**Product**
A wrist-powered prosthetic right hand for a child who has a palm and a working wrist but no fingers.

**Who needs it and why**
- We are a children's limb-fitting service and build our own devices.
- Each hand is made to one child's measures and made again as the child grows.
- Volume: 20 hands a year.

**What it must do**
- Close all five digits when the child lowers the palm, and open them when the wrist relaxes.
- Carry 0.35 kg.
- Grip things of uneven shape, up to 35 mm across.
- Pinch small things between thumb and index fingertip.

**The child it must fit**
- Palm: 45 mm wide, 26 mm thick at the heel and 20 mm at its front edge, ending 40 mm beyond the wrist joint. Thickness varies through the day.
- Wrist: 39 mm wide. Forearm: 45 mm wide at 75 mm behind the wrist.
- Wrist motion: 60°, from 37° back. It gives about 2.5 N m at most.
- The clinic binds the device to the forearm with its own 45 mm hook-and-loop tape.

**Limits**
- Wrist joint to middle fingertip: 135 mm at most.
- Across the knuckles: 75 mm at most.
- Up the forearm from the wrist: 90 mm at most.
- Mass without the forearm tape: 110 g at most.

**Use and care**
- Home and school, 0 to 40 °C, wiped clean, not immersed.
- No moving part or screw may touch the skin.
- Parents can adjust each digit separately, without dismantling.
- The clinic can replace any digit with hand tools.

**Maker**
An orthopaedic workshop with a lathe, a small mill, vacuum forming, sewing, a laser cutter and desktop printers. Outside suppliers offer moulding, casting, sheet metal, powder printing and standard hardware.

The designer's answer:

**What the wrist can give**

The only source of work is 60° of wrist motion at 2.5 N m, shared by five digits. In a closed grip a finger bends about 77° at each of two joints. If a line passes about 6 mm from each pivot, that takes 2.7 rad × 6 mm = 16 mm of line.

The height of the lines over the wrist axis settles travel against force. At 12 mm, 60° draws only 12.6 mm and the fist stays open. At 30 mm it draws 31 mm, but 2.5 N m then leaves 17 N in each line. I put the lines 22.3 mm above the axis where they enter the palm. Between there and the anchors on the forearm the distance grows from 19.4 to 41.5 mm over the stroke, so 22 mm is drawn. The first 16 mm take about 45°. The rest covers line stretch, which I put at 3 mm, and leaves some spare. Five lines at 22 N on a 22 mm lever ask 2.4 N m of the child.

**One line through two joints**

Rigid links from wrist to finger would hold the two joints at a fixed ratio. When the first segment met an object, the tip would stop short of it. A one-piece finger on a single hinge touches a round thing in few places. One line that passes under both pivots lets the second joint go on closing after the first has stopped, so each digit shapes itself to the thing held.

The link is 20.5 mm between pivots. Each joint travels 90°. The fingertip's nose is bent 37.5° and does the work of a third joint. Three tip lengths, 32, 37 and 39 mm from the pivot to the end, give the fingers their natural stagger. An elastic above the pivots, tied at 2.5 N, opens each digit.

The thumb uses the same link and the medium tip. Its mount on the side of the palm is rolled 27°, so that it closes toward the fingers.

About 17 N of the 22 N should remain after the line's bends. In the closed grip the line's lever at the knuckle has grown to 6.5 mm. That is 110 N mm, and I count on 80 after elastic and friction. At some 47 mm from the knuckle this is 1.7 N at a fingertip.

**A shell that opens underneath**

A closed ring round the palm would fit one thickness only, and the child would have to squeeze in. The palm is therefore an open vault, 47 to 50 mm wide, closed below by two lapping hook-and-loop straps. As drawn, 22 to 29 mm remain between foam and straps.

The straps carry the child's effort. At 29.5 mm from the wrist axis, 2.4 N m is 81 N. They leave the rim at 40°, so each pulls 40.5 / sin 40° = 63 N. The lap is 35 by 35 mm, which gives 5 N per cm². Each strap has two screws, with 32 N at each.

The cords stay outside the vault. The lines lie in grooves on the back and reach the knuckles through 2 mm tunnels. The windows where the elastics are tied have a 1.2 mm floor toward the hand.

**Cuff and wrist hinge**

The same moment reaches the forearm tape, about 42 mm behind the axis, as 57 N. A cuff half as long would double that, so this one runs 81 mm up the arm. Its slots are 46.5 by 2.4 mm for the clinic's tape.

The lines pull 110 N back and the straps 81 N down. With the wrist fully lowered the two pulls stand only 71° apart, which puts √(110² + 81² + 2 × 110 × 81 × cos 71°) / 2 = 78 N on each wrist pivot. The pins are 7.6 mm across, with a flat that leaves 5.8 mm of height. The thinnest seat is 2.4 mm of the cuff's ear: 78 / (2.4 × 5.8) = 5.6 MPa on average. The palm's ear bears 3.75 mm further out, so the seat's edges see more: 6 × 78 × 3.75 / (5.8 × 2.4²) = 53 MPa on top, if head and cap give no support. That is near PLA's strength. How much they support has to be worked out, and the seat made thicker if it is too little, before the joint is tested. Each pin goes in from the skin side, its head ends 0.1 mm below the surface, and a cap snaps on outside.

**Pins in one piece**

Plain rods in the fingers would need retainers at their ends. I use one-piece snap pins, 5 mm across and split near one side. The thick leg, 3.25 mm wide, takes the line's pull. The 0.7 mm prong only latches. Two long pins carry two fingers each and latch in the middle lug.

**Setting five lines**

Knots bed in and nylon creeps; I allow 3 to 5 mm per line. Retying is no job for a parent. Each line ends at a small square pin that a screw draws back by up to 6 mm. Turning one screw changes one digit.

The five pins sit in a separate block. Made in one piece with the cuff, their bores would lie flat in an arched print. The block slides into a dovetail whose blind front end takes the 110 N, and a glued plug closes the groove behind it. A wall on the plug keeps the screws from falling out.

**Why it is printed**

At 20 hands a year, each to its own measures, a mould would serve one child. Powder printing would suit the shapes but sends every refit outside. PLA on our own filament printers is stiff and prints the small clearances: 0.4 mm on a finger pivot's diameter and 0.3 mm at each side of a link.

Layer direction and supports decide how the pieces lie. Pins lie on a flat, so that prongs bend along the layers. Links lie on their belly, with layers running from pivot to pivot. Fingertips lie on their flat backs. Palm and cuff stand on their rims with supports under the roofs. There are 31 printed pieces.

The laser cuts the straps from hook-and-loop tape and three pads from 2 mm medical foam.

**Bought items and cords**

We buy five 2.2 × 14 mm countersunk screws for plastics, four ST2.2 × 9.5 mm screws and four M2.5 washers. The lines are 0.6 mm nylon and the elastics 1.4 mm covered rubber cord. Latex-free liquid rubber is brushed thinly on the sanded noses of the fingertips and on the outside of the outer strap.

**Assembly and service**

The palm goes over the cuff's ears, then the wrist pins and caps. Each fingertip is pinned to its link. The fingers are set between their lugs, followed by the long pins, then the thumb. The loaded tensioner block slides in from the rear. Elastics and lines are threaded, tied and set before the plug is glued. Foam and straps go on last, from below.

To change a digit, the clinic presses back a prong, pushes out the pin and reties the cords. A long pin frees two fingers at once; its prong is reached from below the middle lug.

**Check against the brief**

*Size.* Wrist to middle fingertip is 122 mm along the palm, of 135 allowed: met. The knuckles measure 67 mm over the pin heads, of 75: met. The cuff reaches 81 mm up the forearm, of 90: met.

*Mass.* Estimated at 91 g without forearm tape, with about 1 g of brushed-on rubber. The three remedies still missing, named below, are not in it and must stay within the 19 g left: to be weighed with all three in place.

*Fit.* The cuff is 43 mm wide inside at the wrist, for 39 mm, and 48 mm at 75 mm behind it, for 45 mm. The vault is 46.8 mm wide or more beside the 45 mm palm, 22 to 29 mm high between foam and straps for 20 to 26 mm, and ends beyond 41 mm, for 40 mm. The straps follow the day's changes in thickness. The 45 mm tape passes its 46.5 mm slots: met. Comfort is to be tested on the child.

*Wrist.* Closing takes about 45° of the 60°: met by calculation. A full grip takes 2.4 of the 2.5 N m, before friction in the wrist pivots. With the palm turned up, 0.35 kg at 54 mm from the wrist adds 0.18 N m and passes that limit, so the grip is weaker there: 2.3 N m is left, or 21 N in each line. What the pivots' friction takes from this has to be worked out, and the grip is to be tested.

*Opening.* The elastics open the digits as the palm rises, and widest only at 37° back. Whether they lift a relaxed wrist that far is to be tested.

*Payload, 0.35 kg.* Hung in four curled fingers it is 0.9 N each against 1.7 N. A smooth upright thing is held by friction alone. Bare PLA would give about 4.1 N against 3.4 N, a thin margin, so the fingertips and the outer strap are faced with rubber. At a friction coefficient of 0.5 they hold 2 × 0.5 × 4 × 1.7 N = 6.8 N, twice the weight: to be tested.

*Objects to 35 mm.* I expect about 40 mm to be the limit, so a drinks bottle is taken by its neck: to be tested.

*Pinch.* Thumb and index should meet if the thumb's line is tied about 3 mm slack: to be tested.

*Skin.* The screws, and the cords on the palm, lie outside the hand's room. The wrist pins' heads face the skin, but they are sunk and cannot turn in the cuff: met for these. Over the back of the wrist, the gap between palm and cuff narrows to about 2 mm when the hand tilts back, and closes if the lines are slack. Whether it can pinch is to be tested. A soft tongue under the cuff's roof must cover the gap on the skin side, and until it does the need is missed there. With the palm lowered the gap is about 23 mm long, and the moving lines cross it uncovered, so the tongue must keep the skin from them too. The tongue's length has to be worked out, and its room over the wrist when the hand tilts back.

*Adjustment and repair.* Met: 6 mm of take-up, and pins throughout the digits that the clinic can undo with hand tools. The tensioner screws lie only 3.4 mm above the cuff's deck and are reached through 3.4 mm holes, so they need a long screwdriver with a blade no thicker than 3 mm.

*Environment.* PLA softens at about 55 to 60 °C, above the 40 °C asked, but under lasting load it creeps sooner. Pins, seats and tensioner are to be tested under load at 40 °C, and the latches at 0 °C. PLA softens not far above 40 °C, so the hand must not be left in a hot car. Printed faces can be wiped. The foam must be a closed-cell grade, and whether the straps wipe clean is to be tested.

Three more weak spots remain, of which I accept only the last. A finger pin's latch holds only about 9 N, so a determined child can pull one out, and it would not pass a toy's small-parts pull test. Nor would a wrist cap: its barbs hold 45 N, and the test pulls with up to 90 N. All eight pins and both caps need a fastening that only a tool undoes, which will add weight. This is missed: how it fits beside a 5 mm pin, in a fingertip's cheek only 2.5 mm thick, has to be worked out. The model below has neither this, nor the tongue over the wrist, nor the stop named next, and no child may wear the hand until all three are in. Nothing stops a tensioner screw from being let out too far. A loose one could be swallowed, so the plug's wall stands 7.4 mm behind the screw heads, and a screw would have to back out 13.4 mm to leave the block. The wall's 3.4 mm holes let a screwdriver through, but not the 4.4 mm heads. A pin that its screw has let go can still be drawn out of the block, and then hangs on its line. A stop in front of the pins is missed: it must hold 22 N and leave each line and its knot free, and how far a line can then be let out has to be worked out. The grip has no lock, so the wrist must hold its angle as long as the child holds the thing.

design.py (build123d, millimetres) builds the pieces and their assembly, and ends with product, the parts list, where each made piece names the folder of its shop programs. Its other words: bodies: what moves as one, the first standing still; joins: how the copies of a body hold; joints: a tree, each at 0 in the pose drawn; stops: copies that meet at the end of a range; couples: gears, screws, belts and cables; cables: drawn only; order: each copy with the way it comes from, and how far; show: about six seconds of the product at work; stands: false if it is held, hung or bolted down; mounted: what a wall, door or bench holds; carries: the load of its use; yearly: how many are made in a year; spec: the ratings, loads, sizes and flows of such a product; tools: tool points with their payload. Part 1 of 2:

FILE: design.py
"""Wrist-powered right hand for a child, printed in PLA.

Five nylon lines run from the fingertips, under the finger pivots and over the wrist, to a tensioner on
the gauntlet. Lowering the palm curls all five digits; elastics over the pivots open them again.
The forearm's tape is threaded through the gauntlet's slots when the hand is fitted to the child.
"""
import math
from functools import cache

from build123d import *


# ---------------------------------------------------------------- fits and cords
GAP = 0.3                       # at each side of what slides or turns
SWING = 0.4                     # on the diameter of a pivot
LUG_ROOM = 0.7                  # round a lug: half of it is left when the line has pulled the pivot's play out
PUSH = 0.15                     # at each side of a pin or head in its seat
SNUG = 0.1                      # at each side of a wrist pin in the gauntlet, which holds it square
LEAD_IN = 0.3
PASSAGE = 2.0                   # cord passages, for lines to 1.0
LINE_D, ELASTIC_D = 0.6, 1.4    # each elastic is tied at 2.5 N, three times what opens its digit, and stretches 15 more in the grip

# ---------------------------------------------------------------- proximal link: origin on the knuckle pivot
FINGER_W, LINK_W, TONGUE_W = 11, 10.4, 5.4
FORK_W = TONGUE_W + 2 * GAP
KNUCKLE_R, TONGUE_R = 6, 4.5
LINK_L, LINK_DROP = 20.5, KNUCKLE_R - TONGUE_R
STOP_X, STOP_Z = -1, 8.7        # rear face and top of the stop block
STOP_BROW, STOP_FOOT, STOP_R = (3.6, STOP_Z), (7.2, 5.6), 4
LINK_WAIST = (13.5, 5.5)
LINK_BACK, LINK_EDGE, TONGUE_TOP = 6.5, 1.2, 4.8
LINK_CHIN, LINK_NOTCH = 13.2, (13.8, -2.4)
CORD_Z = 4.3                    # the elastic above the knuckle pivot
ELASTIC_WAY, ELASTIC_BORE = [(-3.6, 0, 4.8), (LINK_L + TONGUE_R, 0, 2.7)], 1.8      # through the link
BRIDGE, BRIDGE_T = (5, 15), 1   # the line's closed stretch under the link
REST, CURL = 12, 90             # a straight finger keeps a bend of REST; each joint travels CURL

# ---------------------------------------------------------------- fingertip: origin on the middle pivot
TIP_BACKS = {"short": 16.5, "medium": 21.5, "long": 23.5}     # where the flat back ends
TIP_TOP, TIP_BOTTOM, TIP_EDGE = 7.5, -4.7, 0.6
HEEL_R, HEEL_X, HEEL_EDGE = 5.5, -4.2, 0.9
FORK_END = 5.6                  # meets the link's belly at full curl
NOSE_ANGLE, NOSE_L, NOSE_R, NOSE_EDGE = 37.5, 17.3, 4.6, 3
TIP_TAPER, NOSE_W = 6, 8.6      # the sides close in from TIP_TAPER to NOSE_W at the very end
WINDOW, WINDOW_W, WINDOW_L, BAR = 5.4, 6, 2, 1.8            # the elastic's bar lies WINDOW behind the back's end
WINDOW_CORNER = 0.7
POCKET_Z = (2.4, 5.5)           # room for the elastic under its bar
CHANNEL_W, CHANNEL_TOP = 4, 1   # room for the line's knot
TIE_X, TIE_Z, TIE_BAR = 10, -2.2, (2.6, 2.2, 0.6)           # the line's bar: place, then length, height and corner

# ---------------------------------------------------------------- palm: origin on the wrist axis
PALM_L, PALM_W = 65, 65
EAR_R, EAR_L, EAR_IN, EAR_OUT, EAR_EDGE = 7.5, 8, 25.9, 30, 0.8
RIM = -EAR_R
KNUCKLE_Z = RIM + KNUCKLE_R
PITCH = PALM_W / 4
RIDGE_Z, RIDGE_L = 8.1, 6.5     # the knuckle ridge's top, and its rear edge, from the knuckle pivot
RIDGE_X, RIDGE_TOP = PALM_L - RIDGE_L, KNUCKLE_Z + RIDGE_Z
THUMB_AT, THUMB_YAW, THUMB_ROLL, THUMB_W, MOUNT_L = (28.3, 35, -0.2), 96, 27, 16, 3
THUMB_RIDGE = 9.6               # top of the hump behind the thumb's stop block, from its pivot
# Corners (x, y, z) of the faceted shell, for one half.
SHELL = [(EAR_L, EAR_OUT, RIM), (13, 31.2, RIM), (41, 31.1, RIM), (53, 12, RIM), (EAR_L, EAR_OUT, EAR_R), (23.8, 29.6, 10.1),
         (42.4, 29.6, 6.2), (21, 24, 14.6), (27, 22.4, 14.6), (13.9, 22.6, 16.3), (15.6, 18.6, 18.5), (EAR_L, 13.5, 21),
         (16.2, 13.5, 20.9), (16.2, 5, 22), (51.4, 12, 7.5), (54, 0, 7.5)]
CROWN = [(16.2, 2, 22.4), (16.2, 5, 20), (30, 1.8, 19.8), (34, 1.6, 18.8), (39.6, 1.8, 16.6), (42, 5.6, 11.4), (42.8, 0, 11.4)]
SIDE_RIB = [(16.2, 7.2, 22), (16.2, 11.6, 21.4), (27.6, 7.2, 18.7), (27.6, 14.4, 18), (37, 7.8, 15.3), (36.5, 17, 13.4),
            (51, 10, 7.2), (46, 20, 6.8), (31, 8, 12), (31, 15, 12), (16.2, 7.2, 19), (16.2, 11.6, 19)]
VALLEY = [(35, 11.8, 14), (51.4, 11, 7.6), (47.6, 17.6, 7.2), (46, 14.6, 7.6), (35, 10.4, 17), (35, 13.2, 17), (51.4, 14, 12)]
FOREHAND = [(41, 31.1, RIM), (42.4, 29.6, 6.2), (54.4, 30.8, 5.6), (51.4, 12, 7.5), (54, 0, 7.5), (55.6, 20, 7.2),
            (RIDGE_X, 30.6, RIDGE_TOP), (RIDGE_X, PALM_W / 2, RIM)]
KNUCKLE_FLARE = [(54.4, 30.8, 5.6), (RIDGE_X, PALM_W / 2, RIDGE_TOP), (RIDGE_X, PALM_W / 2, RIM)]
WRIST_BAND = [(EAR_L, EAR_OUT, EAR_R), (13, 29.8, 10), (7.4, 26.2, 12.6), (6.9, 21.4, 16.3), (13.7, 23, 16.8), (12.5, 19.3, 18.7),
              (7, 11, 22), (13, 12, 22), (14.6, 20, 13), (14, 28, 7)]
GUIDE_REAR, GUIDE_FRONT, FAN_END = 1.9, 15.8, 46
GUIDE_Z, LANE_REAR, LANE = 22.3, 4, 5.8     # the lines' lever over the wrist axis, and their pitch at both ends of the guide
GUIDE = [(GUIDE_REAR, 11.4, 24.3), (GUIDE_REAR, 0, 24.7), (9, 0, 24.6), (9, 12.6, 23.9), (GUIDE_FRONT, 14.4, 22.5), (GUIDE_FRONT, 0, 23.8),
         (17, 0, 19.8), (16.7, 19, 18.2), (12.5, 19.3, 18.7), (5.4, 18.2, 18.8), (6.9, 21.4, 16.3), (GUIDE_REAR, 10, 20)]
THUMB_ROOT = [(21, 24, 14.6), (33, 22, 11.4), (39, 28, -1), (23, 28, RIM), (17, 28, 4)]   # blends its mount into the shell
TIE_WINDOWS, TIE_WINDOW = [(27.6, 10.5), (32, 11.1)], (2.6, 3.4, 0.6)       # the paired elastics are knotted round the bar between these
TIE_FLOOR = 1.2                 # shuts the room under that bar off from the child's hand
CROWN_HOLE, FLANK_HOLE, LACE_D = 37.8, (17.2, 24.3, 15.8), 2.4

# ---------------------------------------------------------------- the room for the child's hand, its foam and its straps
# A smooth vault, 50 wide, that falls toward the knuckles. Between liner and straps it is 22 to 29 high as set here.
VAULT_AT, VAULT_FALL, VAULT_W, VAULT_R = (15, -1.6, 17.6), 20, 50, 15       # off centre, since one wall carries the thumb's cords
WALL_Y = VAULT_AT[1] + VAULT_W / 2
ROOM_PLAN, ROOM_PLAN_R = [(0, -WALL_Y), (18, -WALL_Y), (26, -27), (36, -27), (54, -15), (54, 14), (40, 27), (0, 27)], 12
ROOM_END, END_LEAN = 50.8, 30   # the end wall's foot, and its degrees from upright
ROOM_MOUTH = [*[(x, y, z) for x in (-2, 8.6) for y, z in ((EAR_IN, RIM - 1), (EAR_IN, 10), (12, 22))],
              (20, 18, RIM - 1), (20, 18, 5), (20, 8, 14)]                  # room for the gauntlet's ears, and a lead-in
WRIST_ARCH = [(-2, 27, RIM - 2), (-2, 27, 6.4), (-2, 18.5, 15.4), (-2, 9, 20.4), (14, 20, 14.6), (15, 12, 17.8),
              (55, 27, RIM - 2), (55, 27, 6.4), (55, 22, 11)]               # caps both
FOAM_T, PALM_PAD, PAD_CORNER = 2, (14, 30), 3               # on the end wall
LINER_X, LINER_L, LINER_ANGLE = 6, 22, 54                   # along the vault, and round each of its shoulders
# Two straps of hook-and-loop tape lap under the child's palm: they open to let the hand in, and are set to its thickness.
# 2.4 N m at the wrist is 81 N on the straps and 63 N along them: 5 N on each cm2 of the lap, and 32 N under each washer.
STRAP_X, STRAP_W, STRAP_T, STRAP_END = 29.5, 35, 1.5, 30
STRAP_DIP, STRAP_LAP, STRAP_R = 40, 35, 27.5                # degrees down from the rim and past the middle, and the radius
DIP = math.radians(STRAP_DIP)
STRAP_SLANTS = (2, 2 + STRAP_T / math.tan(DIP))             # the straight below the knee, in the inner and the outer strap
STRAP_KNEE = (STRAP_R + 2 * STRAP_T) * math.sin(DIP) + STRAP_SLANTS[0] * math.cos(DIP) + STRAP_T / 2 / math.sin(DIP)
STRAP_HOLE, STRAP_NOTCH = 2.4, (19, 2)                      # the notch clears the thumb at full curl
PALM_SCREW, PALM_HEAD, WASHER = (2.2, 9.5), (4.2, 1.8), (2.7, 6, 0.5)       # ST2.2 pan head on an ISO 7089 M2.5 washer
PILOT_D, PILOT_L = 1.85, 9
STRAP_SCREWS = [(STRAP_X + x, STRAP_END - 2 * PALM_SCREW[0]) for x in (-13, 13)]            # in each side wall

# ---------------------------------------------------------------- snap pins: origin under the head, shank along +y
PIN_D, PIN_T = 5, 3.4           # diameter, and thickness over the flats that it is printed on
BORE = PIN_D + SWING
# A finger pin is split near one side. Its stout leg faces the line's pull and bears through both cheeks; its thin prong only latches.
# A finger that is bent back loads the prong's side: there the link bears on the solid shank behind the slit, and the prong lies free.
LEG_X, PRONG_X, PRONG_TOP = 0.75, (1.4, 2.1), 0.5
PRONG_L, PRONG_BLEND, PRONG_TAPER = 5.3, 0.5, 3             # from the slit's root; the barb passes under 1.2% of strain
BARB_OUT = 0.35                 # beyond the shank: the barb catches by 0.6, past the play and the beads' round corners, and holds 9 N
SHORT_HEAD, LONG_HEAD, WRIST_HEAD = (5.6, 1.2), (6.2, 2.4), (9.6, 1.2)      # width and thickness
SINK = 1.3                      # depth of the pockets for heads and barbs
END_PLAY, CATCH_L = 0.1, 1.5
BARB_ROOM = 0.25                # between a barb and its catch, with the head seated
MIDDLE_POCKET = 3.6             # both long pins latch in the middle lug
LONG_SEAT = (PALM_W - MIDDLE_POCKET) / 2 + SINK
WRIST_PIN_D, WRIST_FLAT, WRIST_HEAD_H = 7.6, 2, 6           # the flat that it is printed on lies below the axis, away from the load
WRIST_PRONG_X, WRIST_PRONG_L, WRIST_BARB_L = (0.9, 1.8), 6.8, 1             # each barb passes under 1.2% of strain
HORN_X, HORN_END = 2.3, 0.6
WRIST_END_D, WRIST_SLIT = 5, 1.1
CAP_D, CAP_T, CAP_MOUTH, CAP_Y = 13.8, 5, WRIST_END_D + 2 * PUSH, EAR_OUT + GAP
CAP_FLAT, CAP_RIM, CAP_R = 8, 1, 4.2
CAP_KEY, CAP_CATCH = 1, 0.4     # the full diameter enters the cap so far; the two barbs hold 45 N
CAP_RAMP = 30                   # degrees of the lead-in that closes the barbs, under a push of 10 N

# ---------------------------------------------------------------- gauntlet and tensioner: origin on the rim, under the wrist axis
WRIST_Z = 8
ARCH_H = 17.4                   # above the wrist axis
CUFF_HALF, CUFF_FLARE = EAR_IN - SWING, 2                  # half the width at the wrist; degrees by which each side opens
CUFF_WALL, CUFF_ROOF, ROOF_R, SHOULDER_R = 4, 22.8, 36, 10
CUFF_TAIL = [(-73, 28), (-76.4, 19), (-81.2, 9.6), (-80.4, 4), (-77, 0)]
EAR_ROOT = (-7, 19.5)
EAR_FACE = EAR_IN - 0.5                                    # the flats beside the palm's ears
THROAT_L, THROAT_W, THROAT_R = 13.6, 43.4, 12              # the throat lets the palm tilt back
WRIST_SEAT = THROAT_W / 2 + WRIST_HEAD[1] + END_PLAY       # the wrist pins' heads end below the skin side
SLOTS, SLOT_L, SLOT_H = [(-42.6, 7.7, 0), (-40, 15.6, 5)], 46.5, 2.4       # x, z and tilt; for hook-and-loop tape to 45 wide
SLOT_CORNERS = (1.7, 0.5)                                  # below and above
DECK_Z, DECK_W, DECK_FRONT, DECK_EDGE = 27.4, 27, -16, 1.6
DOVETAIL_NECK, DOVETAIL_FOOT, DOVETAIL_H = 9.4, 12.2, 2.7  # foot and depth
DOVETAIL_LAND, DOVETAIL_PLAY = 0.5, 0.2
SEAM_X, SEAM_R, GLUE = -59, 30.5, 0.15                     # the plug lies on a seat that falls at 45 degrees
BLOCK_X, BLOCK_L, BLOCK_W, BLOCK_Z = -54.5, 19.6, 36.8, (25.7, 34.1)
BLOCK_WALL, TAKE_UP = 2.4, 6                               # creep and bedding knots lengthen a line by 3 to 5
TENSION_Z, TENSION_PITCH = 30.8, 7.3
TENSION_A, TENSION_OUT, EYE, EYE_D = 4, 4, 2.2, 2
TENSION_L = BLOCK_L + TENSION_OUT - BLOCK_WALL - TAKE_UP
EYE_T = 3                                                  # thinner than the shank, so that the line's loop can enter the block
TENSION_SCREW, SCREW_PROUD = (2.2, 14), 0.6                # 5 of thread hold as drawn, and at full take-up the tip is 1 short of the eye
SCREW_LEAD = 0.98                                          # the screw forms its thread, whose friction keeps the setting
GUARD_X, GUARD_T, DRIVER_D = -62.5, 2.4, 3.4               # the plug's wall keeps loose screws in; its holes pass a screwdriver, but no head
CUFF_PAD_X, CUFF_PAD_L, CUFF_PAD_ANGLE = -73, 58, 54       # the whole roof; the forearm's tape covers the sides

# ---------------------------------------------------------------- pose
# On a lever of 16 to 22 the stroke draws 22 of line: 15 and 1 of play close the fist at 45 degrees, 3 stretch the line and 3 are spare.
WRIST_BACK, WRIST_STROKE = 37, 60
# digit: fingertip, bend of the knuckle, bend of the middle joint
DIGITS = {"thumb": ("medium", 13, 0), "index": ("medium", 0, 0), "middle": ("long", 0, 0), "ring": ("medium", 1, 0), "little": ("short", 21, 7)}
FINGER_Y = {name: (1.5 - k) * PITCH for k, name in enumerate(list(DIGITS)[1:])}

PALM = Pos(0, 0, WRIST_Z) * Rot(0, -WRIST_BACK, 0)
ROOTS = {"thumb": Pos(THUMB_AT) * Rot(0, 0, THUMB_YAW) * Rot(-THUMB_ROLL, 0, 0), **{name: Pos(PALM_L, y, KNUCKLE_Z) for name, y in FINGER_Y.items()}}
LINKS = {name: PALM * ROOTS[name] * Rot(0, bend, 0) for name, (_, bend, _) in DIGITS.items()}
TIPS = {name: LINKS[name] * Pos(LINK_L, 0, -LINK_DROP) * Rot(0, REST + bend, 0) for name, (_, _, bend) in DIGITS.items()}
# The palm's pins lie with their legs toward the digits.
KNUCKLE_SEATS = [Pos(PALM_L, 0, KNUCKLE_Z) * turn * Pos(0, (LONG_SEAT - PALM_W) / 2, 0) for turn in (Rot(0, 180, 0), Rot(0, 0, 180))]
THUMB_SEAT = ROOTS["thumb"] * Rot(0, 180, 0)
VAULT = Pos(VAULT_AT) * Rot(0, VAULT_FALL, 0)
END_WALL = Pos(ROOM_END, VAULT_AT[1], RIM) * Rot(0, -90 - END_LEAN, 0)
STRAP_SIDES = [Pos(0, 0, RIM), Pos(2 * STRAP_X, 0, RIM) * Rot(0, 0, 180)]
TENSION_Y = {name: (2 - k) * TENSION_PITCH for k, name in enumerate(DIGITS)}
TENSION_PINS = {name: Pos(BLOCK_X + BLOCK_L + TENSION_OUT - TENSION_L, y, TENSION_Z) for name, y in TENSION_Y.items()}


def spot(place, *point):
    """A point of a placed piece."""
    return (place * Pos(*point)).position


def way(place, *direction):
    """A direction of a placed piece."""
    return spot(place, *direction) - place.position


# Each line's way over the palm: rear and front of the guide, and end of the open groove.
LINE_WAYS = {
    "thumb": [(GUIDE_REAR, 2 * LANE_REAR, GUIDE_Z), (GUIDE_FRONT, 2 * LANE, 20.4), (24.6, 19.8, 14.8)],
    "index": [(GUIDE_REAR, LANE_REAR, GUIDE_Z), (GUIDE_FRONT, LANE, 21.2), (47.4, 21, 6.7)],
    "middle": [(GUIDE_REAR, 0, GUIDE_Z), (GUIDE_FRONT, 0, 21.6), (44.5, 7, 10.2)],
    "ring": [(GUIDE_REAR, -LANE_REAR, GUIDE_Z), (GUIDE_FRONT, -LANE, 21.2), (44.5, -7, 10.2)],
    "little": [(GUIDE_REAR, -2 * LANE_REAR, GUIDE_Z), (GUIDE_FRONT, -2 * LANE, 20.4), (47.4, -21, 6.7)],
}
# From there a straight tunnel, which a 2 mm drill clears, leads to a round lip behind the knuckle pivot, open from below.
TUNNEL_FOOT, LIP, LIP_R = (-8.5, 0, -2.3), (-6.3, -0.4), 2
# Where each elastic comes out on the back of the palm.
ELASTIC_MOUTHS = {"thumb": (29.8, 21, 14), "index": (54.4, 23, 7), "middle": (56, PITCH / 2, 7.4), "ring": (56, -PITCH / 2, 7.4), "little": (54.4, -23, 7)}
GROOVE_FLOOR = BORE / 2 + 0.9       # the cords run round each pivot on this radius


# ================================================================ shared features
def both_sides(corners):
    return sorted({(x, side * y + 0.0, z) for x, y, z in corners for side in (1, -1)})


def between_grooves(side, x, y, z):
    """A point of the rib between two grooves. On the thumb's side these start one lane further in."""
    return x, side * y - (side > 0) * LANE * max(FAN_END - x, 0) / (FAN_END - GUIDE_FRONT), z


def tie_plane(side):
    """The floor under the bar of a pair of elastics, with x along its rib."""
    slope = math.radians(VAULT_FALL)
    rear, front = (Vector(between_grooves(side, x, y, VAULT_AT[2] + TIE_FLOOR / math.cos(slope) - (x - VAULT_AT[0]) * math.tan(slope)))
                   for x, y in TIE_WINDOWS)
    return Plane((rear + front) / 2, x_dir=front - rear, z_dir=way(VAULT, 0, 0, 1))


def rod(start, end, d):
    """A round tool from point to point."""
    start, end = Vector(start), Vector(end)
    return Solid.make_cylinder(d / 2, (end - start).length, Plane(start, z_dir=end - start))


def mouths(builder, d):
    """The rims of the bores of this diameter."""
    return [edge for edge in builder.edges().filter_by(GeomType.CIRCLE) if math.isclose(2 * edge.radius, d)]


def pin_seat(width, head):
    """What a finger pin needs in a fork of this width: a pocket for its head at -y, its bore, a keyhole and a pocket for its barb at +y."""
    with BuildPart() as seat:
        add(rod((0, -width / 2, 0), (0, width / 2, 0), PIN_D + 2 * PUSH))
        Box(2 * BORE, width, PIN_T + SWING, mode=Mode.INTERSECT)
        with Locations([(x + PUSH, width / 2 - SINK - CATCH_L, z) for x, z in ((LEG_X, PRONG_TOP + SWING / 2), (PRONG_X[1], -PIN_D / 2))]):
            Box(PIN_D, width, PIN_D, align=Align.MIN, mode=Mode.SUBTRACT)      # the leg's shoulder and the barb's catch
        with Locations((0, -width / 2, 0)):
            Box(head[0] + 2 * PUSH, 2 * SINK, PIN_T + SWING)
        with Locations((LEG_X + PUSH, width / 2 - SINK, 0)):
            Box(PIN_D / 2 + BARB_OUT - LEG_X, SINK + 1, PIN_T + SWING, align=(Align.MIN, Align.MIN, Align.CENTER))
    return seat.part


def dovetail(play, top=DECK_Z):
    """The dovetail's section across the gauntlet, less its play."""
    foot, neck, floor = DOVETAIL_FOOT / 2 - play, DOVETAIL_NECK / 2 - play, DECK_Z - DOVETAIL_H
    half = [(foot, floor + play), (foot, floor + DOVETAIL_LAND), (neck, DECK_Z - DOVETAIL_LAND), (neck, top)]
    return half + [(-y, z) for y, z in half[::-1]]


# ================================================================ fingers
def make_proximal_link():
    pivot, ceiling = Pos(LINK_L, -LINK_DROP) * Rot(0, 0, -REST), BRIDGE_T + PASSAGE - KNUCKLE_R
    with BuildPart() as link:
        with BuildSketch(Plane.XZ):     # body: its rear face stops the curl, its horns stop the fingertip
            Polygon((KNUCKLE_R, -KNUCKLE_R), (LINK_CHIN, -KNUCKLE_R), LINK_NOTCH, (LINK_L, LINK_NOTCH[1]), (LINK_L, LINK_BACK),
                    (LINK_L - 4, LINK_BACK), LINK_WAIST, (4.8, LINK_BACK), (5.4, 0), (KNUCKLE_R, 0), align=None)
            Circle(KNUCKLE_R + LUG_ROOM, mode=Mode.SUBTRACT)
            with Locations(pivot):
                Circle(HEEL_R + LUG_ROOM, mode=Mode.SUBTRACT)
                with Locations((HEEL_X, 0)):
                    Rectangle(10, 12, align=Align.MIN, mode=Mode.SUBTRACT)
        extrude(amount=LINK_W / 2, both=True)
        fillet([e for e in link.edges() if abs(e.center().Y) > 5 and min(v.Z for v in e.vertices()) > 5], LINK_EDGE)
        with Locations((LINK_WAIST[0], 0, 0)):
            Box(LINK_L, TONGUE_W, 20, align=(Align.MIN, Align.CENTER, Align.CENTER), mode=Mode.SUBTRACT)
        with BuildSketch(Plane.XZ):     # both tongues and the stop block
            with BuildLine():
                Polyline((LINK_L, -KNUCKLE_R), (0, -KNUCKLE_R), (STOP_X, 0), (STOP_X, STOP_Z), STOP_BROW)
                RadiusArc(STOP_BROW, STOP_FOOT, STOP_R)
                Polyline(STOP_FOOT, (STOP_FOOT[0], 5), LINK_WAIST, (LINK_L, TONGUE_TOP))
                RadiusArc((LINK_L, TONGUE_TOP), (LINK_L + TONGUE_R, TONGUE_TOP - TONGUE_R), TONGUE_R)
                Line((LINK_L + TONGUE_R, TONGUE_TOP - TONGUE_R), (LINK_L + TONGUE_R, -LINK_DROP))
                RadiusArc((LINK_L + TONGUE_R, -LINK_DROP), (LINK_L, -KNUCKLE_R), TONGUE_R)
            make_face()
            Circle(KNUCKLE_R)
            with Locations((0, 0), pivot):
                Circle(BORE / 2, mode=Mode.SUBTRACT)
        extrude(amount=TONGUE_W / 2, both=True)
        chamfer(mouths(link, BORE), LEAD_IN)
        with BuildSketch(Plane.XZ):     # cord grooves: round floors about both pivots, and a round-ended bridge
            Polygon((-7, -7), (LINK_L + 6, -7), (LINK_L + 6, ELASTIC_WAY[1][2]), (LINK_L, ELASTIC_WAY[1][2]), (LINK_L, ceiling),
                    (STOP_X, ceiling), (STOP_X, 7), (-7, 7), align=None)
            with Locations((0, 0), pivot):
                Circle(GROOVE_FLOOR, mode=Mode.SUBTRACT)
            with Locations((BRIDGE[0], -KNUCKLE_R - GAP)):
                SlotOverall(BRIDGE[1] - BRIDGE[0], 2 * (BRIDGE_T + GAP), align=(Align.MIN, Align.CENTER), mode=Mode.SUBTRACT)
        extrude(amount=PASSAGE / 2, both=True, mode=Mode.SUBTRACT)
        add(rod(*ELASTIC_WAY, ELASTIC_BORE), mode=Mode.SUBTRACT)
    return link.part


def fingertip(back):
    nose = Pos(back, TIP_TOP) * Rot(0, 0, -NOSE_ANGLE) * Pos(NOSE_L, -NOSE_R)      # centre of the round end
    end, slope = nose.position, math.tan(math.radians(NOSE_ANGLE))
    with BuildSketch() as plan:
        Polygon((-9, -FINGER_W / 2), (TIP_TAPER, -FINGER_W / 2), (end.X + 5, -NOSE_W / 2), (end.X + 5, NOSE_W / 2), (TIP_TAPER, FINGER_W / 2), (-9, FINGER_W / 2), align=None)
    with BuildPart() as tip:
        with BuildSketch(Plane.XZ):     # the nose, at the fixed bend of the outermost joint
            with Locations(nose):
                Circle(NOSE_R)
                Rectangle(NOSE_L + NOSE_R / slope, 2 * NOSE_R, align=(Align.MAX, Align.CENTER))
            split(bisect_by=Plane.YZ.offset(TIP_TAPER + 1))
        extrude(amount=FINGER_W, both=True)
        extrude(plan.sketch, amount=20, both=True, mode=Mode.INTERSECT)
        fillet([e for e in tip.edges() if abs(e.center().Y) > 1 and e.center().X > back - 3 and e.center().Z < TIP_TOP], NOSE_EDGE)
        with BuildSketch(Plane.XZ):     # the shank and its heel
            Polygon((HEEL_X, TIP_TOP - HEEL_EDGE), (HEEL_X, 0), (0, TIP_BOTTOM), (end.X - (TIP_BOTTOM - end.Y) / slope - 2, TIP_BOTTOM),
                    (end.X - (TIP_TOP - end.Y) / slope + 1.5, TIP_TOP), (HEEL_X + HEEL_EDGE, TIP_TOP), align=None)
            Circle(HEEL_R)
            split(bisect_by=Plane.ZX.offset(TIP_BOTTOM))
        extrude(amount=FINGER_W, both=True)
        extrude(plan.sketch, amount=20, both=True, mode=Mode.INTERSECT)
        split(bisect_by=Plane.XY.offset(TIP_TOP), keep=Keep.BOTTOM)
        chamfer(tip.faces().sort_by(Axis.Z)[-1].edges().sort_by(Axis.X)[1:], TIP_EDGE)
        with BuildSketch():             # the fork, round-ended on the back
            with Locations((FORK_END + 0.3 - 10, 0)):
                SlotOverall(20, FORK_W)
        extrude(amount=10, both=True, mode=Mode.SUBTRACT)
        with Locations((FORK_END, 0, POCKET_Z[1])):
            Box(15, FORK_W, 15, align=(Align.MAX, Align.CENTER, Align.MAX), mode=Mode.SUBTRACT)
        add(pin_seat(FINGER_W, SHORT_HEAD), mode=Mode.SUBTRACT)
        with BuildSketch(Plane.XY.offset(POCKET_Z[1])):     # window with the elastic's bar
            with Locations((back - WINDOW, 0)), GridLocations(BAR + WINDOW_L, 0, 2, 1):
                RectangleRounded(WINDOW_L, WINDOW_W, WINDOW_CORNER)
        extrude(amount=5, mode=Mode.SUBTRACT)
        with BuildSketch(Plane.XY.offset(POCKET_Z[0])):
            with Locations((back - WINDOW, 0)):
                RectangleRounded(BAR + 2 * WINDOW_L, WINDOW_W, WINDOW_CORNER)
            Rectangle(back - WINDOW, PASSAGE + 0.4, align=(Align.MIN, Align.CENTER))
        extrude(amount=POCKET_Z[1] - POCKET_Z[0], mode=Mode.SUBTRACT)
        with BuildSketch(Plane.XZ):     # channel with the line's bar
            Polygon((0, TIP_BOTTOM - 1), (TIE_X + 5, TIP_BOTTOM - 1), (TIE_X + 3.5, CHANNEL_TOP), (0, CHANNEL_TOP), align=None)
            with Locations((TIE_X, TIE_Z)):
                RectangleRounded(*TIE_BAR, mode=Mode.SUBTRACT)
        extrude(amount=CHANNEL_W / 2, both=True, mode=Mode.SUBTRACT)
    return tip.part


def make_short_fingertip():
    return fingertip(TIP_BACKS["short"])


def make_medium_fingertip():
    return fingertip(TIP_BACKS["medium"])


def make_long_fingertip():
    return fingertip(TIP_BACKS["long"])


# ================================================================ pins and caps
def pin_head(head, thick):
    with BuildPart() as oblong:
        with BuildSketch(Plane.XZ):
            RectangleRounded(head[0], thick, head[1] / 3)
        extrude(amount=head[1])
        fillet(oblong.faces().sort_by(Axis.Y)[0].edges(), head[1] / 4)
    return oblong.part


def finger_pin(width, head):
    """A snap pin for a fork of this width, with its leg at -x and its barbed prong at +x."""
    grip, length, r = width - 2 * SINK + BARB_ROOM, width - SINK, PIN_D / 2
    root, (inner, outer), crest = grip - PRONG_L, PRONG_X, r + BARB_OUT
    with BuildPart() as pin:
        with BuildSketch(Plane.XZ):
            Circle(r)
            Rectangle(2 * PIN_D, PIN_T, mode=Mode.INTERSECT)
        extrude(amount=-length)
        chamfer(pin.faces().sort_by(Axis.Y)[-1].edges(), LEAD_IN)
        with BuildSketch(Plane.XZ.offset(-grip)):           # barb
            with Locations((BARB_OUT, 0)):
                Circle(r)
            with Locations((inner, 0)):
                Rectangle(PIN_D, PIN_T, align=(Align.MIN, Align.CENTER), mode=Mode.INTERSECT)
        extrude(amount=grip - length)
        with BuildSketch() as cuts:     # flank with its blend, slit, lead-in and the relief behind it
            with Locations((outer, root)):
                Rectangle(PIN_D, PRONG_L, align=Align.MIN)
            fillet(cuts.vertices().group_by(Axis.Y)[0].sort_by(Axis.X)[0], PRONG_BLEND)
            with Locations(((LEG_X + inner) / 2, root + length)):
                SlotOverall(2 * length, inner - LEG_X, rotation=90)
            Polygon((crest + GAP, grip), (crest + GAP, length), (outer, length), align=None)
            Polygon((inner, grip), (inner + END_PLAY, length), (inner, length), align=None)
        extrude(amount=PIN_D, both=True, mode=Mode.SUBTRACT)
        with BuildSketch(Plane.YZ.offset(LEG_X + GAP)):     # the prong tapers, to bend evenly and pass under the leg's shoulder
            Polygon((root, r), (root + PRONG_TAPER, PRONG_TOP), (length, PRONG_TOP), (length, r), align=None)
        extrude(amount=PIN_D, mode=Mode.SUBTRACT)
        add(pin_head(head, PIN_T))
    return pin.part


def make_short_pin():
    return finger_pin(FINGER_W, SHORT_HEAD)


def make_thumb_pin():
    return finger_pin(THUMB_W, SHORT_HEAD)


def make_knuckle_pin():
    return finger_pin(LONG_SEAT, LONG_HEAD)


def wrist_journal(play):
    """The section of a wrist pin, with this play all round."""
    with BuildSketch() as section:
        Circle(WRIST_PIN_D / 2 + play)
        split(bisect_by=Plane.ZX.offset(-WRIST_FLAT - play))
    return section.sketch


def make_wrist_pin():
    length, journal = CAP_Y + CAP_T - WRIST_SEAT, CAP_Y + CAP_KEY - WRIST_SEAT
    grip, (inner, outer), r, end_r = length - WRIST_BARB_L, WRIST_PRONG_X, WRIST_PIN_D / 2, WRIST_END_D / 2
    with BuildPart() as pin:
        with BuildSketch():
            Polygon((0, 0), (r, 0), (r, journal), (end_r, journal + r - end_r), (end_r, length - LEAD_IN),
                    (end_r - LEAD_IN / 2, length), (0, length), align=None)
        revolve(axis=Axis.Y)
        split(bisect_by=Plane.XY.offset(-WRIST_FLAT))
        with BuildSketch():             # the slots that part prongs and horns, the barbs' faces, and the slit
            with Locations(((outer + HORN_X) / 2, grip - WRIST_PRONG_L / 2)):
                SlotOverall(WRIST_PRONG_L, HORN_X - outer, rotation=90)
            with Locations((outer, journal + HORN_END)):
                Rectangle(r, grip - journal - HORN_END, align=Align.MIN)
            mirror(about=Plane.YZ)
            with Locations((0, grip - WRIST_PRONG_L / 2)):
                SlotOverall(WRIST_PRONG_L, 2 * inner, rotation=90)
            with Locations((0, length)):
                Rectangle(WRIST_SLIT, 4 * WRIST_BARB_L)
        extrude(amount=WRIST_PIN_D, both=True, mode=Mode.SUBTRACT)
        with Locations((0, 0, WRIST_HEAD_H / 2 - WRIST_FLAT)):
            add(pin_head(WRIST_HEAD, WRIST_HEAD_H))
    return pin.part


def make_wrist_cap():
    key_r, key_z, ramp_r = WRIST_PIN_D / 2 + PUSH, CAP_KEY + END_PLAY, WRIST_END_D / 2 + END_PLAY
    ramp_z = key_z + key_r - ramp_r
    with BuildPart() as bore:           # it follows the pin, flat and all, so that the cap goes on one way only
        with BuildSketch():             # the barbs catch behind two ledges
            Circle(CAP_MOUTH / 2)
            Rectangle(WRIST_END_D - 2 * CAP_CATCH, CAP_D, mode=Mode.INTERSECT)
        extrude(amount=CAP_T)
        with BuildSketch(Plane.XZ):
            Polygon((0, 0), (key_r + LEAD_IN, 0), (key_r, LEAD_IN), (key_r, key_z), (ramp_r, ramp_z),
                    (0, ramp_z + ramp_r / math.tan(math.radians(CAP_RAMP))), align=None)
        revolve(axis=Axis.Z)
        split(bisect_by=Plane.ZX.offset(WRIST_FLAT + PUSH), keep=Keep.BOTTOM)
    with BuildPart() as cap:
        with BuildSketch(Plane.XZ):
            with BuildLine():
                Polyline((CAP_FLAT / 2, CAP_T), (0, CAP_T), (0, 0), (CAP_D / 2, 0), (CAP_D / 2, CAP_RIM))
                RadiusArc((CAP_FLAT / 2, CAP_T), (CAP_D / 2, CAP_RIM), CAP_R)
            make_face()
        revolve(axis=Axis.Z)
        add(bore.part, mode=Mode.SUBTRACT)
        with Locations((0, 0, CAP_T)):
            Hole(CAP_MOUTH / 2, WRIST_BARB_L + END_PLAY)
    return cap.part


# ================================================================ palm
def knuckle_bar(width, length, ridge):
    """Round-nosed lugs in one piece, under the ridge that stops the links; origin on the pivot."""
    with BuildPart() as bar:
        with BuildSketch(Plane.XZ):
            Polygon((-length, -KNUCKLE_R), (0, -KNUCKLE_R), (STOP_X, 0), (STOP_X, ridge), (-length, ridge), align=None)
            Circle(KNUCKLE_R)
        extrude(amount=width / 2, both=True)
    return bar.part


def wrist_ear():
    """The palm's ear at -y, with its outer edge rounded."""
    with BuildPart() as ear:
        with BuildSketch(Plane.XZ.offset(EAR_IN)):
            Circle(EAR_R)
            split(bisect_by=Plane.YZ, keep=Keep.BOTTOM)
            Rectangle(EAR_L, 2 * EAR_R, align=(Align.MIN, Align.CENTER))
            Circle((WRIST_PIN_D + SWING) / 2, mode=Mode.SUBTRACT)
        extrude(amount=EAR_OUT - EAR_IN)
        fillet(ear.faces().sort_by(Axis.Y)[0].outer_wire().edges().sort_by(Axis.X)[:-1], EAR_EDGE)
        chamfer(mouths(ear, WRIST_PIN_D + SWING), LEAD_IN)
    return ear.part


def line_tunnel(name):
    """Top and foot of a line's tunnel."""
    return Vector(LINE_WAYS[name][2]), spot(ROOTS[name], *TUNNEL_FOOT)


def hand_room():
    """The hollow of the palm."""
    with BuildPart() as room:
        with BuildSketch(Plane(VAULT * Plane.YZ.location)):
            RectangleRounded(VAULT_W, 60, VAULT_R, align=(Align.CENTER, Align.MAX))
        extrude(amount=PALM_L, both=True)
        with BuildSketch() as plan:
            Polygon(ROOM_PLAN, align=None)
            fillet(plan.vertices().filter_by_position(Axis.X, 1, ROOM_END), ROOM_PLAN_R)
        extrude(amount=30, both=True, mode=Mode.INTERSECT)
        split(bisect_by=Plane(END_WALL))
        ConvexPolyhedron(both_sides(ROOM_MOUTH))
        ConvexPolyhedron(both_sides(WRIST_ARCH), mode=Mode.INTERSECT)
    return room.part


def make_palm():
    with BuildPart() as palm:
        for corners in (SHELL, CROWN, FOREHAND, KNUCKLE_FLARE, WRIST_BAND, GUIDE):
            ConvexPolyhedron(both_sides(corners))
        for side in (1, -1):
            ConvexPolyhedron([between_grooves(side, *corner) for corner in SIDE_RIB])
            ConvexPolyhedron([between_grooves(side, *corner) for corner in VALLEY], mode=Mode.SUBTRACT)
        with Locations(Rot(0, 0, 0), Rot(180, 0, 0)):
            add(wrist_ear())
        with Locations((PALM_L, 0, KNUCKLE_Z)):
            add(knuckle_bar(PALM_W, RIDGE_L, RIDGE_Z))
            with Locations((0, 0, PIN_T / 2 + SWING)):      # a pocket from below, to free the barbs
                Box(PIN_D + 2 * (BARB_OUT + PUSH), MIDDLE_POCKET, 10, align=(Align.CENTER, Align.CENTER, Align.MAX), mode=Mode.SUBTRACT)
        with Locations(KNUCKLE_SEATS):
            add(pin_seat(LONG_SEAT, LONG_HEAD), mode=Mode.SUBTRACT)
        mount = both_sides([(-MOUNT_L, THUMB_W / 2, THUMB_RIDGE), (-MOUNT_L, THUMB_W / 2, -KNUCKLE_R)])
        ConvexPolyhedron(THUMB_ROOT + [spot(ROOTS["thumb"], *corner) for corner in mount])
        with Locations(ROOTS["thumb"]):
            add(knuckle_bar(THUMB_W, MOUNT_L, THUMB_RIDGE))
        with Locations(THUMB_SEAT):
            add(pin_seat(THUMB_W, SHORT_HEAD), mode=Mode.SUBTRACT)
        with Locations([root * Pos(-KNUCKLE_R - LUG_ROOM, 0, KNUCKLE_R + SWING) for root in ROOTS.values()]):      # pockets for the tongues
            Box(20, FORK_W, 20, align=(Align.MIN, Align.CENTER, Align.MAX), mode=Mode.SUBTRACT)
        with Locations(ROOTS["thumb"] * Pos(-KNUCKLE_R - LUG_ROOM, 0, -KNUCKLE_R)):       # room for the thumb's link at full curl
            Box(20, LINK_W + 2 * SWING, 20, align=(Align.MIN, Align.CENTER, Align.MAX), mode=Mode.SUBTRACT)
        add(hand_room(), mode=Mode.SUBTRACT)
        split(bisect_by=Plane.XY.offset(RIM))
        for name, root in ROOTS.items():
            rear, front, end = map(Vector, LINE_WAYS[name])
            along = (front - rear).normalized()
            add(rod(rear - along, front + along * 1.5, PASSAGE), mode=Mode.SUBTRACT)
            with Locations(Plane(rear, z_dir=along)):       # a flared mouth, where the line bends with the wrist
                Cone(PASSAGE, PASSAGE / 3, 2 * PASSAGE, mode=Mode.SUBTRACT)
            with BuildSketch(Plane(front, x_dir=Vector(0, 0, 1).cross(end - front), z_dir=end - front)) as groove:
                Polygon((-1.05, -1.2), (1.05, -1.2), (2.2, 6), (-2.2, 6), align=None)
                fillet(groove.vertices().group_by(Axis.Y)[0], 0.8)
            extrude(amount=(end - front).length, mode=Mode.SUBTRACT)
            top, foot = line_tunnel(name)
            down = (foot - top).normalized()
            add(rod(top - down * 3, foot + down * 8, PASSAGE), mode=Mode.SUBTRACT)
            with BuildSketch(Plane(root * Plane.XZ.location)):
                with Locations((LIP[0], LIP[1] - LIP_R / 2)):
                    Rectangle(LIP_R + PASSAGE / 2, 12, align=Align.MAX)
                with Locations(LIP):
                    Circle(LIP_R, mode=Mode.SUBTRACT)
            extrude(amount=(PASSAGE + SWING) / 2, both=True, mode=Mode.SUBTRACT)
            start, mouth = spot(root, -GROOVE_FLOOR, 0, CORD_Z), Vector(ELASTIC_MOUTHS[name])
            add(rod(start, mouth + (mouth - start).normalized() * 3, PASSAGE), mode=Mode.SUBTRACT)
        for side in (1, -1):            # two windows, and the room under the bar between them
            with BuildSketch(tie_plane(side)):
                RectangleRounded(BAR + 2 * TIE_WINDOW[0], *TIE_WINDOW[1:])
            extrude(amount=PASSAGE, mode=Mode.SUBTRACT)
            with BuildSketch(tie_plane(side)):
                with GridLocations(BAR + TIE_WINDOW[0], 0, 2, 1):
                    RectangleRounded(*TIE_WINDOW)
            extrude(amount=8, mode=Mode.SUBTRACT)
        add(rod((CROWN_HOLE, 0, 0), (CROWN_HOLE, 0, 25), LACE_D), mode=Mode.SUBTRACT)
        for side in (1, -1):
            at, out = Vector(FLANK_HOLE[0], side * FLANK_HOLE[1], FLANK_HOLE[2]), Vector(1, side * 4, 4.5)
            add(rod(at - 2 * out, at + out, LACE_D), mode=Mode.SUBTRACT)
        with Locations(STRAP_SIDES), Locations(STRAP_SCREWS):
            Cylinder(PILOT_D / 2, 2 * PILOT_L, mode=Mode.SUBTRACT)
    return palm.part


# ================================================================ gauntlet and tensioner
def cuff_half(x):
    return CUFF_HALF - x * math.tan(math.radians(CUFF_FLARE))


@cache
def cuff():
    """The tapered arch with its deck, from which gauntlet and plug are cut."""
    ends = (CUFF_TAIL[2][0] - 2, WRIST_Z + 1)
    with BuildPart() as arch:
        with BuildSketch(Plane.XY.offset(CUFF_ROOF - 2)):
            with Locations((DECK_FRONT, 0)):
                SlotOverall(100, DECK_W, align=(Align.MAX, Align.CENTER))
        extrude(amount=DECK_Z - CUFF_ROOF + 2)
        fillet(arch.edges().group_by(Axis.Z)[-1], DECK_EDGE)
        for x in ends:
            with BuildSketch(Plane.YZ.offset(x)):
                with Locations((0, WRIST_Z)):
                    Ellipse(cuff_half(x), ARCH_H)
                split(bisect_by=Plane.ZX.offset(WRIST_Z))
                with Locations((0, WRIST_Z)):
                    Rectangle(2 * cuff_half(x), WRIST_Z + 1, align=(Align.CENTER, Align.MAX))
        loft(ruled=True)
        for x in ends:
            with BuildSketch(Plane.YZ.offset(x)) as inside:
                with Locations((0, CUFF_ROOF - ROOF_R)):
                    Circle(ROOF_R)
                with Locations((0, -2)):
                    Rectangle(2 * (cuff_half(x) - CUFF_WALL), 30, align=(Align.CENTER, Align.MIN), mode=Mode.INTERSECT)
                fillet(inside.vertices().group_by(Axis.Y)[-1], SHOULDER_R)
        loft(ruled=True, mode=Mode.SUBTRACT)
        with BuildSketch(Plane.XZ):     # side view: tail and ears
            with BuildLine():
                ThreePointArc(CUFF_TAIL[:3])
                ThreePointArc(CUFF_TAIL[2:])
                Line(CUFF_TAIL[-1], (0, 0))
                ThreePointArc((0, 0), (WRIST_Z - 0.2, WRIST_Z), (0, WRIST_Z + EAR_R))
                Polyline((0, WRIST_Z + EAR_R), EAR_ROOT, (EAR_ROOT[0], CUFF_TAIL[0][1]), CUFF_TAIL[0])
            make_face()
        extrude(amount=40, both=True, mode=Mode.INTERSECT)
        with BuildSketch():
            with Locations((-THROAT_L, 0)):
                RectangleRounded(3 * THROAT_L, THROAT_W, THROAT_R, align=(Align.MIN, Align.CENTER))
        extrude(amount=30, both=True, mode=Mode.SUBTRACT)
    return arch.part


def behind_seam(gap):
    """All that lies behind the plug's seam."""
    with BuildPart() as scoop:
        with BuildSketch(Plane.XY.offset(DECK_Z + 1)):
            with Locations((SEAM_X + 1 - SEAM_R - gap, 0)):
                Circle(SEAM_R)
        extrude(amount=30, dir=(-1, 0, -1))
    return scoop.part


def make_gauntlet():
    with BuildPart() as gauntlet:
        add(cuff())
        add(behind_seam(0), mode=Mode.SUBTRACT)
        with BuildSketch(Plane.YZ.offset(BLOCK_X + BLOCK_L)):      # its blind end takes the pull of the lines
            Polygon(dovetail(0), align=None)
        extrude(amount=-50, mode=Mode.SUBTRACT)
        with BuildSketch(*[Pos(x, side * CUFF_HALF, z) * Rot(90 + side * tilt, 0, 0) for x, z, tilt in SLOTS for side in (1, -1)]) as slot:
            Rectangle(SLOT_L, SLOT_H)
            fillet(slot.vertices().group_by(Axis.Y)[0], SLOT_CORNERS[0])
            fillet(slot.vertices().group_by(Axis.Y)[-1], SLOT_CORNERS[1])
        extrude(amount=2 * CUFF_WALL, both=True, mode=Mode.SUBTRACT)
        with BuildSketch(Plane.XZ):
            with Locations((0, WRIST_Z)):
                add(wrist_journal(SNUG))
        extrude(amount=40, both=True, mode=Mode.SUBTRACT)
        with Locations((0, 0, WRIST_Z - WRIST_FLAT - SNUG)):       # pockets for the wrist pins' heads
            Box(WRIST_HEAD[0] + 2 * SNUG, 2 * WRIST_SEAT, WRIST_HEAD_H + GAP, align=(Align.CENTER, Align.CENTER, Align.MIN), mode=Mode.SUBTRACT)
        for side in (1, -1):                                       # flat faces for the palm's ears
            add(rod((0, side * EAR_FACE, WRIST_Z), (0, side * EAR_OUT, WRIST_Z), 2 * (EAR_R + LUG_ROOM)), mode=Mode.SUBTRACT)
    return gauntlet.part


def make_dovetail_plug():
    with BuildPart() as plug:
        add(cuff())
        add(behind_seam(GLUE), mode=Mode.INTERSECT)
        with BuildSketch(Plane.YZ.offset(BLOCK_X)):
            Polygon(dovetail(DOVETAIL_PLAY), align=None)
        extrude(amount=-10)
        with BuildSketch(Plane.YZ.offset(GUARD_X)):         # the wall behind the tensioner screws
            with Locations((0, DECK_Z - 0.2)):
                RectangleRounded(BLOCK_W, BLOCK_Z[1] - DECK_Z + 0.2, 0.9, align=(Align.CENTER, Align.MIN))
            with Locations([(y, TENSION_Z) for y in TENSION_Y.values()]):
                Circle(DRIVER_D / 2, mode=Mode.SUBTRACT)
        extrude(amount=-GUARD_T)
    return plug.part


def make_tensioner_block():
    with BuildPart() as block:
        with BuildSketch(Plane.YZ) as section:
            with Locations((0, BLOCK_Z[0])):
                RectangleRounded(BLOCK_W, BLOCK_Z[1] - BLOCK_Z[0], 0.9, align=(Align.CENTER, Align.MIN))
            Rectangle(DECK_W + 2 * GAP, 2 * (DECK_Z + END_PLAY), mode=Mode.SUBTRACT)
            Polygon(dovetail(DOVETAIL_PLAY, DECK_Z + 1), align=None)
        extrude(amount=BLOCK_L)
        with Locations([(BLOCK_WALL, y, TENSION_Z) for y in TENSION_Y.values()]):
            Box(BLOCK_L, TENSION_A + SWING, TENSION_A + SWING, align=(Align.MIN, Align.CENTER, Align.CENTER), mode=Mode.SUBTRACT)
        with Locations([Pos(0, y, TENSION_Z) * Rot(0, -90, 0) for y in TENSION_Y.values()]):
            CounterSinkHole(TENSION_SCREW[0] / 2 + 0.15, TENSION_SCREW[0] - SCREW_PROUD, BLOCK_WALL + 1, 90)
    return block.part


def make_tensioner_pin():
    shank = TENSION_L - TENSION_OUT
    with BuildPart() as pin:
        with BuildSketch(Plane.XZ):
            Polygon((0, 0), (TENSION_L, 0), (TENSION_L, EYE_T / 2), (shank, EYE_T / 2), (shank - 1, TENSION_A / 2), (0, TENSION_A / 2), align=None)
            mirror(about=Plane.XZ)
        extrude(amount=TENSION_A / 2, both=True)
        chamfer(pin.faces().sort_by(Axis.X)[0].edges(), LEAD_IN)
        with Locations((TENSION_L - EYE, 0, 0)):
            Cylinder(EYE_D / 2, TENSION_A, mode=Mode.SUBTRACT)
        add(rod((0, 0, 0), (TENSION_L - EYE, 0, 0), PILOT_D), mode=Mode.SUBTRACT)
    return pin.part


# ================================================================ soft goods and screws
def palm_strap(layer):
    """A strap as worn: flat under the rim at +y, then down and round the child's palm. Layer 1 lies outside layer 0."""
    with BuildPart() as strap:
        with BuildSketch():
            with Locations((STRAP_X, STRAP_END)):
                Rectangle(STRAP_W, STRAP_END - STRAP_KNEE, align=(Align.CENTER, Align.MAX))
                SlotOverall(STRAP_NOTCH[0], 2 * STRAP_NOTCH[1], mode=Mode.SUBTRACT)
            with Locations(STRAP_SCREWS):
                Circle(STRAP_HOLE / 2, mode=Mode.SUBTRACT)
        extrude(amount=-STRAP_T)
        with BuildLine(Plane.YZ.offset(STRAP_X)) as middle:
            knee = JernArc((STRAP_KNEE, -STRAP_T / 2), (-1, 0), 1.5 * STRAP_T, STRAP_DIP)
            slant = Line(knee @ 1, knee @ 1 + (knee % 1) * STRAP_SLANTS[layer])
            JernArc(slant @ 1, slant % 1, STRAP_R + (layer + 0.5) * STRAP_T, -STRAP_DIP - STRAP_LAP)
        with BuildSketch(Plane.XZ.offset(-STRAP_KNEE)):
            with Locations((STRAP_X, -STRAP_T / 2)):
                Rectangle(STRAP_W, STRAP_T)
        sweep(path=middle.line)
    return strap.part


def make_inner_palm_strap():
    return palm_strap(0)


def make_outer_palm_strap():
    return palm_strap(1)


def make_palm_liner():
    flat = VAULT_W / 2 - VAULT_R
    with BuildPart() as liner:
        Box(LINER_L, 2 * flat, FOAM_T, align=(Align.MIN, Align.CENTER, Align.MAX))
        for side, edge in zip((-1, 1), liner.faces().filter_by(Axis.Y).sort_by(Axis.Y)):
            revolve(edge, Axis((0, side * flat, -VAULT_R), (-side, 0, 0)), LINER_ANGLE)
    return liner.part


def make_palm_pad():
    with BuildPart() as pad:
        with BuildSketch():
            RectangleRounded(*PALM_PAD, PAD_CORNER)
        extrude(amount=FOAM_T)
    return pad.part


def make_gauntlet_pad():
    with BuildPart() as pad:
        with BuildSketch(Plane.XZ.rotated((-CUFF_PAD_ANGLE / 2, 0, 0))):
            with Locations((0, ROOF_R)):
                Rectangle(CUFF_PAD_L, FOAM_T, align=(Align.MIN, Align.MAX))
        revolve(axis=Axis.X, revolution_arc=CUFF_PAD_ANGLE)
    return pad.part


def screw(profile, top, cross):
    with BuildPart() as part:
        with BuildSketch(Plane.XZ):
            Polygon(profile, align=None)
        revolve(axis=Axis.Z)
        with Locations([Pos(0, 0, top) * Rot(0, 0, turn) for turn in (0, 90)]):
            Box(cross, 0.5, 1.6, mode=Mode.SUBTRACT)
    return part.part


def make_tensioner_screw():
    d, length = TENSION_SCREW       # countersunk screw for plastics, threaded to its blunt end
    return screw([(0, 0), (0, -length), (d / 2 - LEAD_IN, -length), (d / 2, LEAD_IN - length), (d / 2, -d / 2), (d, 0)], 0, d)


def make_palm_screw():
    (d, length), (head, high) = PALM_SCREW, PALM_HEAD
    return screw([(0, high), (0, -length), (0.2, -length), (d / 2, 0.8 * d - length), (d / 2, 0), (head / 2, 0), (head / 2, 0.6 * high), (head / 3, high)], high, d)


def make_strap_washer():
    bore, d, thick = WASHER
    with BuildPart() as washer:
        with BuildSketch():
            Circle(d / 2)
            Circle(bore / 2, mode=Mode.SUBTRACT)
        extrude(amount=thick)
    return washer.part


# ================================================================ cords
def cord(stations, d, finish):
    """A cord through (body, point) stations."""
    points = [point for _, point in stations]
    ways = [(points[min(k + 1, len(points) - 1)] - points[max(k - 1, 0)]).normalized() for k in range(len(points))]
    return {"d": d, "finish": finish, "through": [[body, point, along] for (body, point), along in zip(stations, ways)]}


def on(body, place, points):
    return [(body, spot(place, *point)) for point in points]


def hitches(x, y, z, d, toward, turns=2):
    """The turns of a knot round its own standing part, which runs along x."""
    return [(x + toward * k * d / 4, y + d * math.sin(k * math.pi / 2), z + d * math.cos(k * math.pi / 2)) for k in range(4 * turns + 1)]

def flexor(name):
    """From the fingertip's bar, under both pivots and over the palm, to the eye of its tensioner pin."""
    eye, side = TENSION_L - EYE + 0.5, (EYE_T + LINE_D) / 2
    bar = [(TIE_X + x, 0, TIE_Z + z) for x, z in ((-2.6, -1.2), (-1.5, 1.3), (1.5, 1.3), (1.5, -1.3), (-1.5, -1.7))]
    lip = spot(ROOTS[name], LIP[0], 0, LIP[1] - LIP_R - LINE_D)
    knot = [(TENSION_L + 1.6, 0, 0), (TENSION_L + 0.3, 0, side), (eye, 0, side), (eye, 0, -side), (TENSION_L + 0.3, 0, -side)]
    return cord(on(f"{name} tip", TIPS[name], bar)
                + on(f"{name} link", LINKS[name], [(x, 0, BRIDGE_T + LINE_D / 2 - KNUCKLE_R) for x in BRIDGE[::-1]])
                + on("palm", PALM, [lip, *line_tunnel(name)[::-1]] + LINE_WAYS[name][1::-1])
                + on(f"{name} tensioner", TENSION_PINS[name], knot + hitches(TENSION_L + 1, 0, 0, LINE_D, 1)), LINE_D, "clear")


def elastic(name):
    """From the bar in the fingertip's back, over both pivots, to its knot on the palm."""
    x, r = TIP_BACKS[DIGITS[name][0]] - WINDOW, BAR / 2 + ELASTIC_D / 2 + 0.1
    low, high = POCKET_Z[1] - ELASTIC_D / 2 - 0.2, TIP_TOP + ELASTIC_D / 2
    bar = [(x - r, 2, TIP_TOP - 1), (x - r, -2, TIP_TOP - 0.6), (x - r, 0, TIP_TOP - 0.4), (x, 0, high), (x + r, 0, TIP_TOP - 1),
           (x + 0.8, 0, low), (FORK_END + 1, 0, 3.4)]
    start, mouth = spot(ROOTS[name], -GROOVE_FLOOR, 0, CORD_Z), Vector(ELASTIC_MOUTHS[name])
    if name == "thumb":
        knot = hitches(mouth.X, 20, 17.4, ELASTIC_D, -1)      # a stopper knot, seated on the mouth
    else:
        tie, window = tie_plane(math.copysign(1, mouth.Y)).location, (BAR + ELASTIC_D) / 2 + GAP
        turns = [(4, 0, 5.6), (1.4, 0, 5.8)]
        if name in ("index", "little"):
            turns += hitches(0.2, 0, 6, ELASTIC_D, 1)
        else:
            turns += [(-window, 0, 4.8), (-window, 0, 2), (0, 0, PASSAGE / 2), (window, 0, 2), (window, 0, 5)]
        knot = [spot(tie, *point) for point in turns]
    return cord(on(f"{name} tip", TIPS[name], bar)
                + on(f"{name} link", LINKS[name], ELASTIC_WAY[::-1])
                + on("palm", PALM, [start + (mouth - start).normalized() * 4, mouth] + knot), ELASTIC_D, "black rubber")


# ================================================================ assembly
if __name__ == "__main__":
    link, short_pin, medium_tip = make_proximal_link(), make_short_pin(), make_medium_fingertip()
    knuckle_pin, wrist_pin, cap = make_knuckle_pin(), make_wrist_pin(), make_wrist_cap()
    tension_pin, tension_screw, palm_screw = make_tensioner_pin(), make_tensioner_screw(), make_palm_screw()
    sides, washer = [Rot(0, 0, 0), Rot(0, 0, 180)], make_strap_washer()
    washer_seats = [PALM * side * Pos(x, y, -STRAP_T) * Rot(180, 0, 0) for side in STRAP_SIDES for x, y in STRAP_SCREWS]
    assembly = Compound(children=[
        Location() * make_gauntlet(),  # Gauntlet-1
        Location() * make_dovetail_plug(),  # Dovetail plug-1
        Pos(BLOCK_X, 0, 0) * make_tensioner_block(),  # Tensioner block-1
        *[place * tension_pin for place in TENSION_PINS.values()],  # Tensioner pin
        *[Pos(BLOCK_X - SCREW_PROUD, y, TENSION_Z) * Rot(0, -90, 0) * tension_screw for y in TENSION_Y.values()],  # Tensioner screw
        Pos(CUFF_PAD_X, 0, CUFF_ROOF - ROOF_R) * make_gauntlet_pad(),  # Gauntlet pad-1
        *[side * Pos(0, WRIST_SEAT, WRIST_Z) * wrist_pin for side in sides],  # Wrist pin
        *[side * Pos(0, CAP_Y, WRIST_Z) * Rot(-90, 0, 0) * cap for side in sides],  # Wrist cap
        PALM * make_palm(),  # Palm-1
        PALM * END_WALL * Pos(PALM_PAD[0] / 2 + FOAM_T * math.tan(math.radians(END_LEAN)), 0, 0) * make_palm_pad(),  # Palm pad-1
        PALM * VAULT * Pos(LINER_X, 0, 0) * make_palm_liner(),  # Palm liner-1
        PALM * STRAP_SIDES[0] * make_inner_palm_strap(),  # Inner palm strap-1
        PALM * STRAP_SIDES[1] * make_outer_palm_strap(),  # Outer palm strap-1
        *[seat * washer for seat in washer_seats],  # Strap washer
        *[seat * Pos(0, 0, WASHER[2]) * palm_screw for seat in washer_seats],  # Palm screw
        *[PALM * seat * Pos(0, SINK - LONG_SEAT / 2, 0) * knuckle_pin for seat in KNUCKLE_SEATS],  # Knuckle pin
        PALM * THUMB_SEAT * Pos(0, SINK - THUMB_W / 2, 0) * make_thumb_pin(),  # Thumb pin-1
        LINKS["thumb"] * link,  # Thumb link-1
        *[LINKS[name] * link for name in FINGER_Y],  # Finger link
        TIPS["thumb"] * medium_tip,  # Thumb tip-1
        *[TIPS[name] * medium_tip for name in ("index", "ring")],  # Medium fingertip
        TIPS["middle"] * make_long_fingertip(),  # Long fingertip-1
        TIPS["little"] * make_short_fingertip(),  # Short fingertip-1
        *[TIPS[name] * Pos(0, SINK - FINGER_W / 2, 0) * short_pin for name in FINGER_Y],  # Short pin
        TIPS["thumb"] * Pos(0, SINK - FINGER_W / 2, 0) * short_pin,  # Thumb tip pin-1
    ])

RED, GOLD = "#d81e34 plastic", "#d2a01e plastic"
# digit: its link, fingertip and short pin
COPIES = {"thumb": ("Thumb link-1", "Thumb tip-1", "Thumb tip pin-1"),
          "index": ("Finger link-1", "Medium fingertip-1", "Short pin-1"),
          "middle": ("Finger link-2", "Long fingertip-1", "Short pin-2"),
          "ring": ("Finger link-3", "Medium fingertip-2", "Short pin-3"),
          "little": ("Finger link-4", "Short fingertip-1", "Short pin-4")}
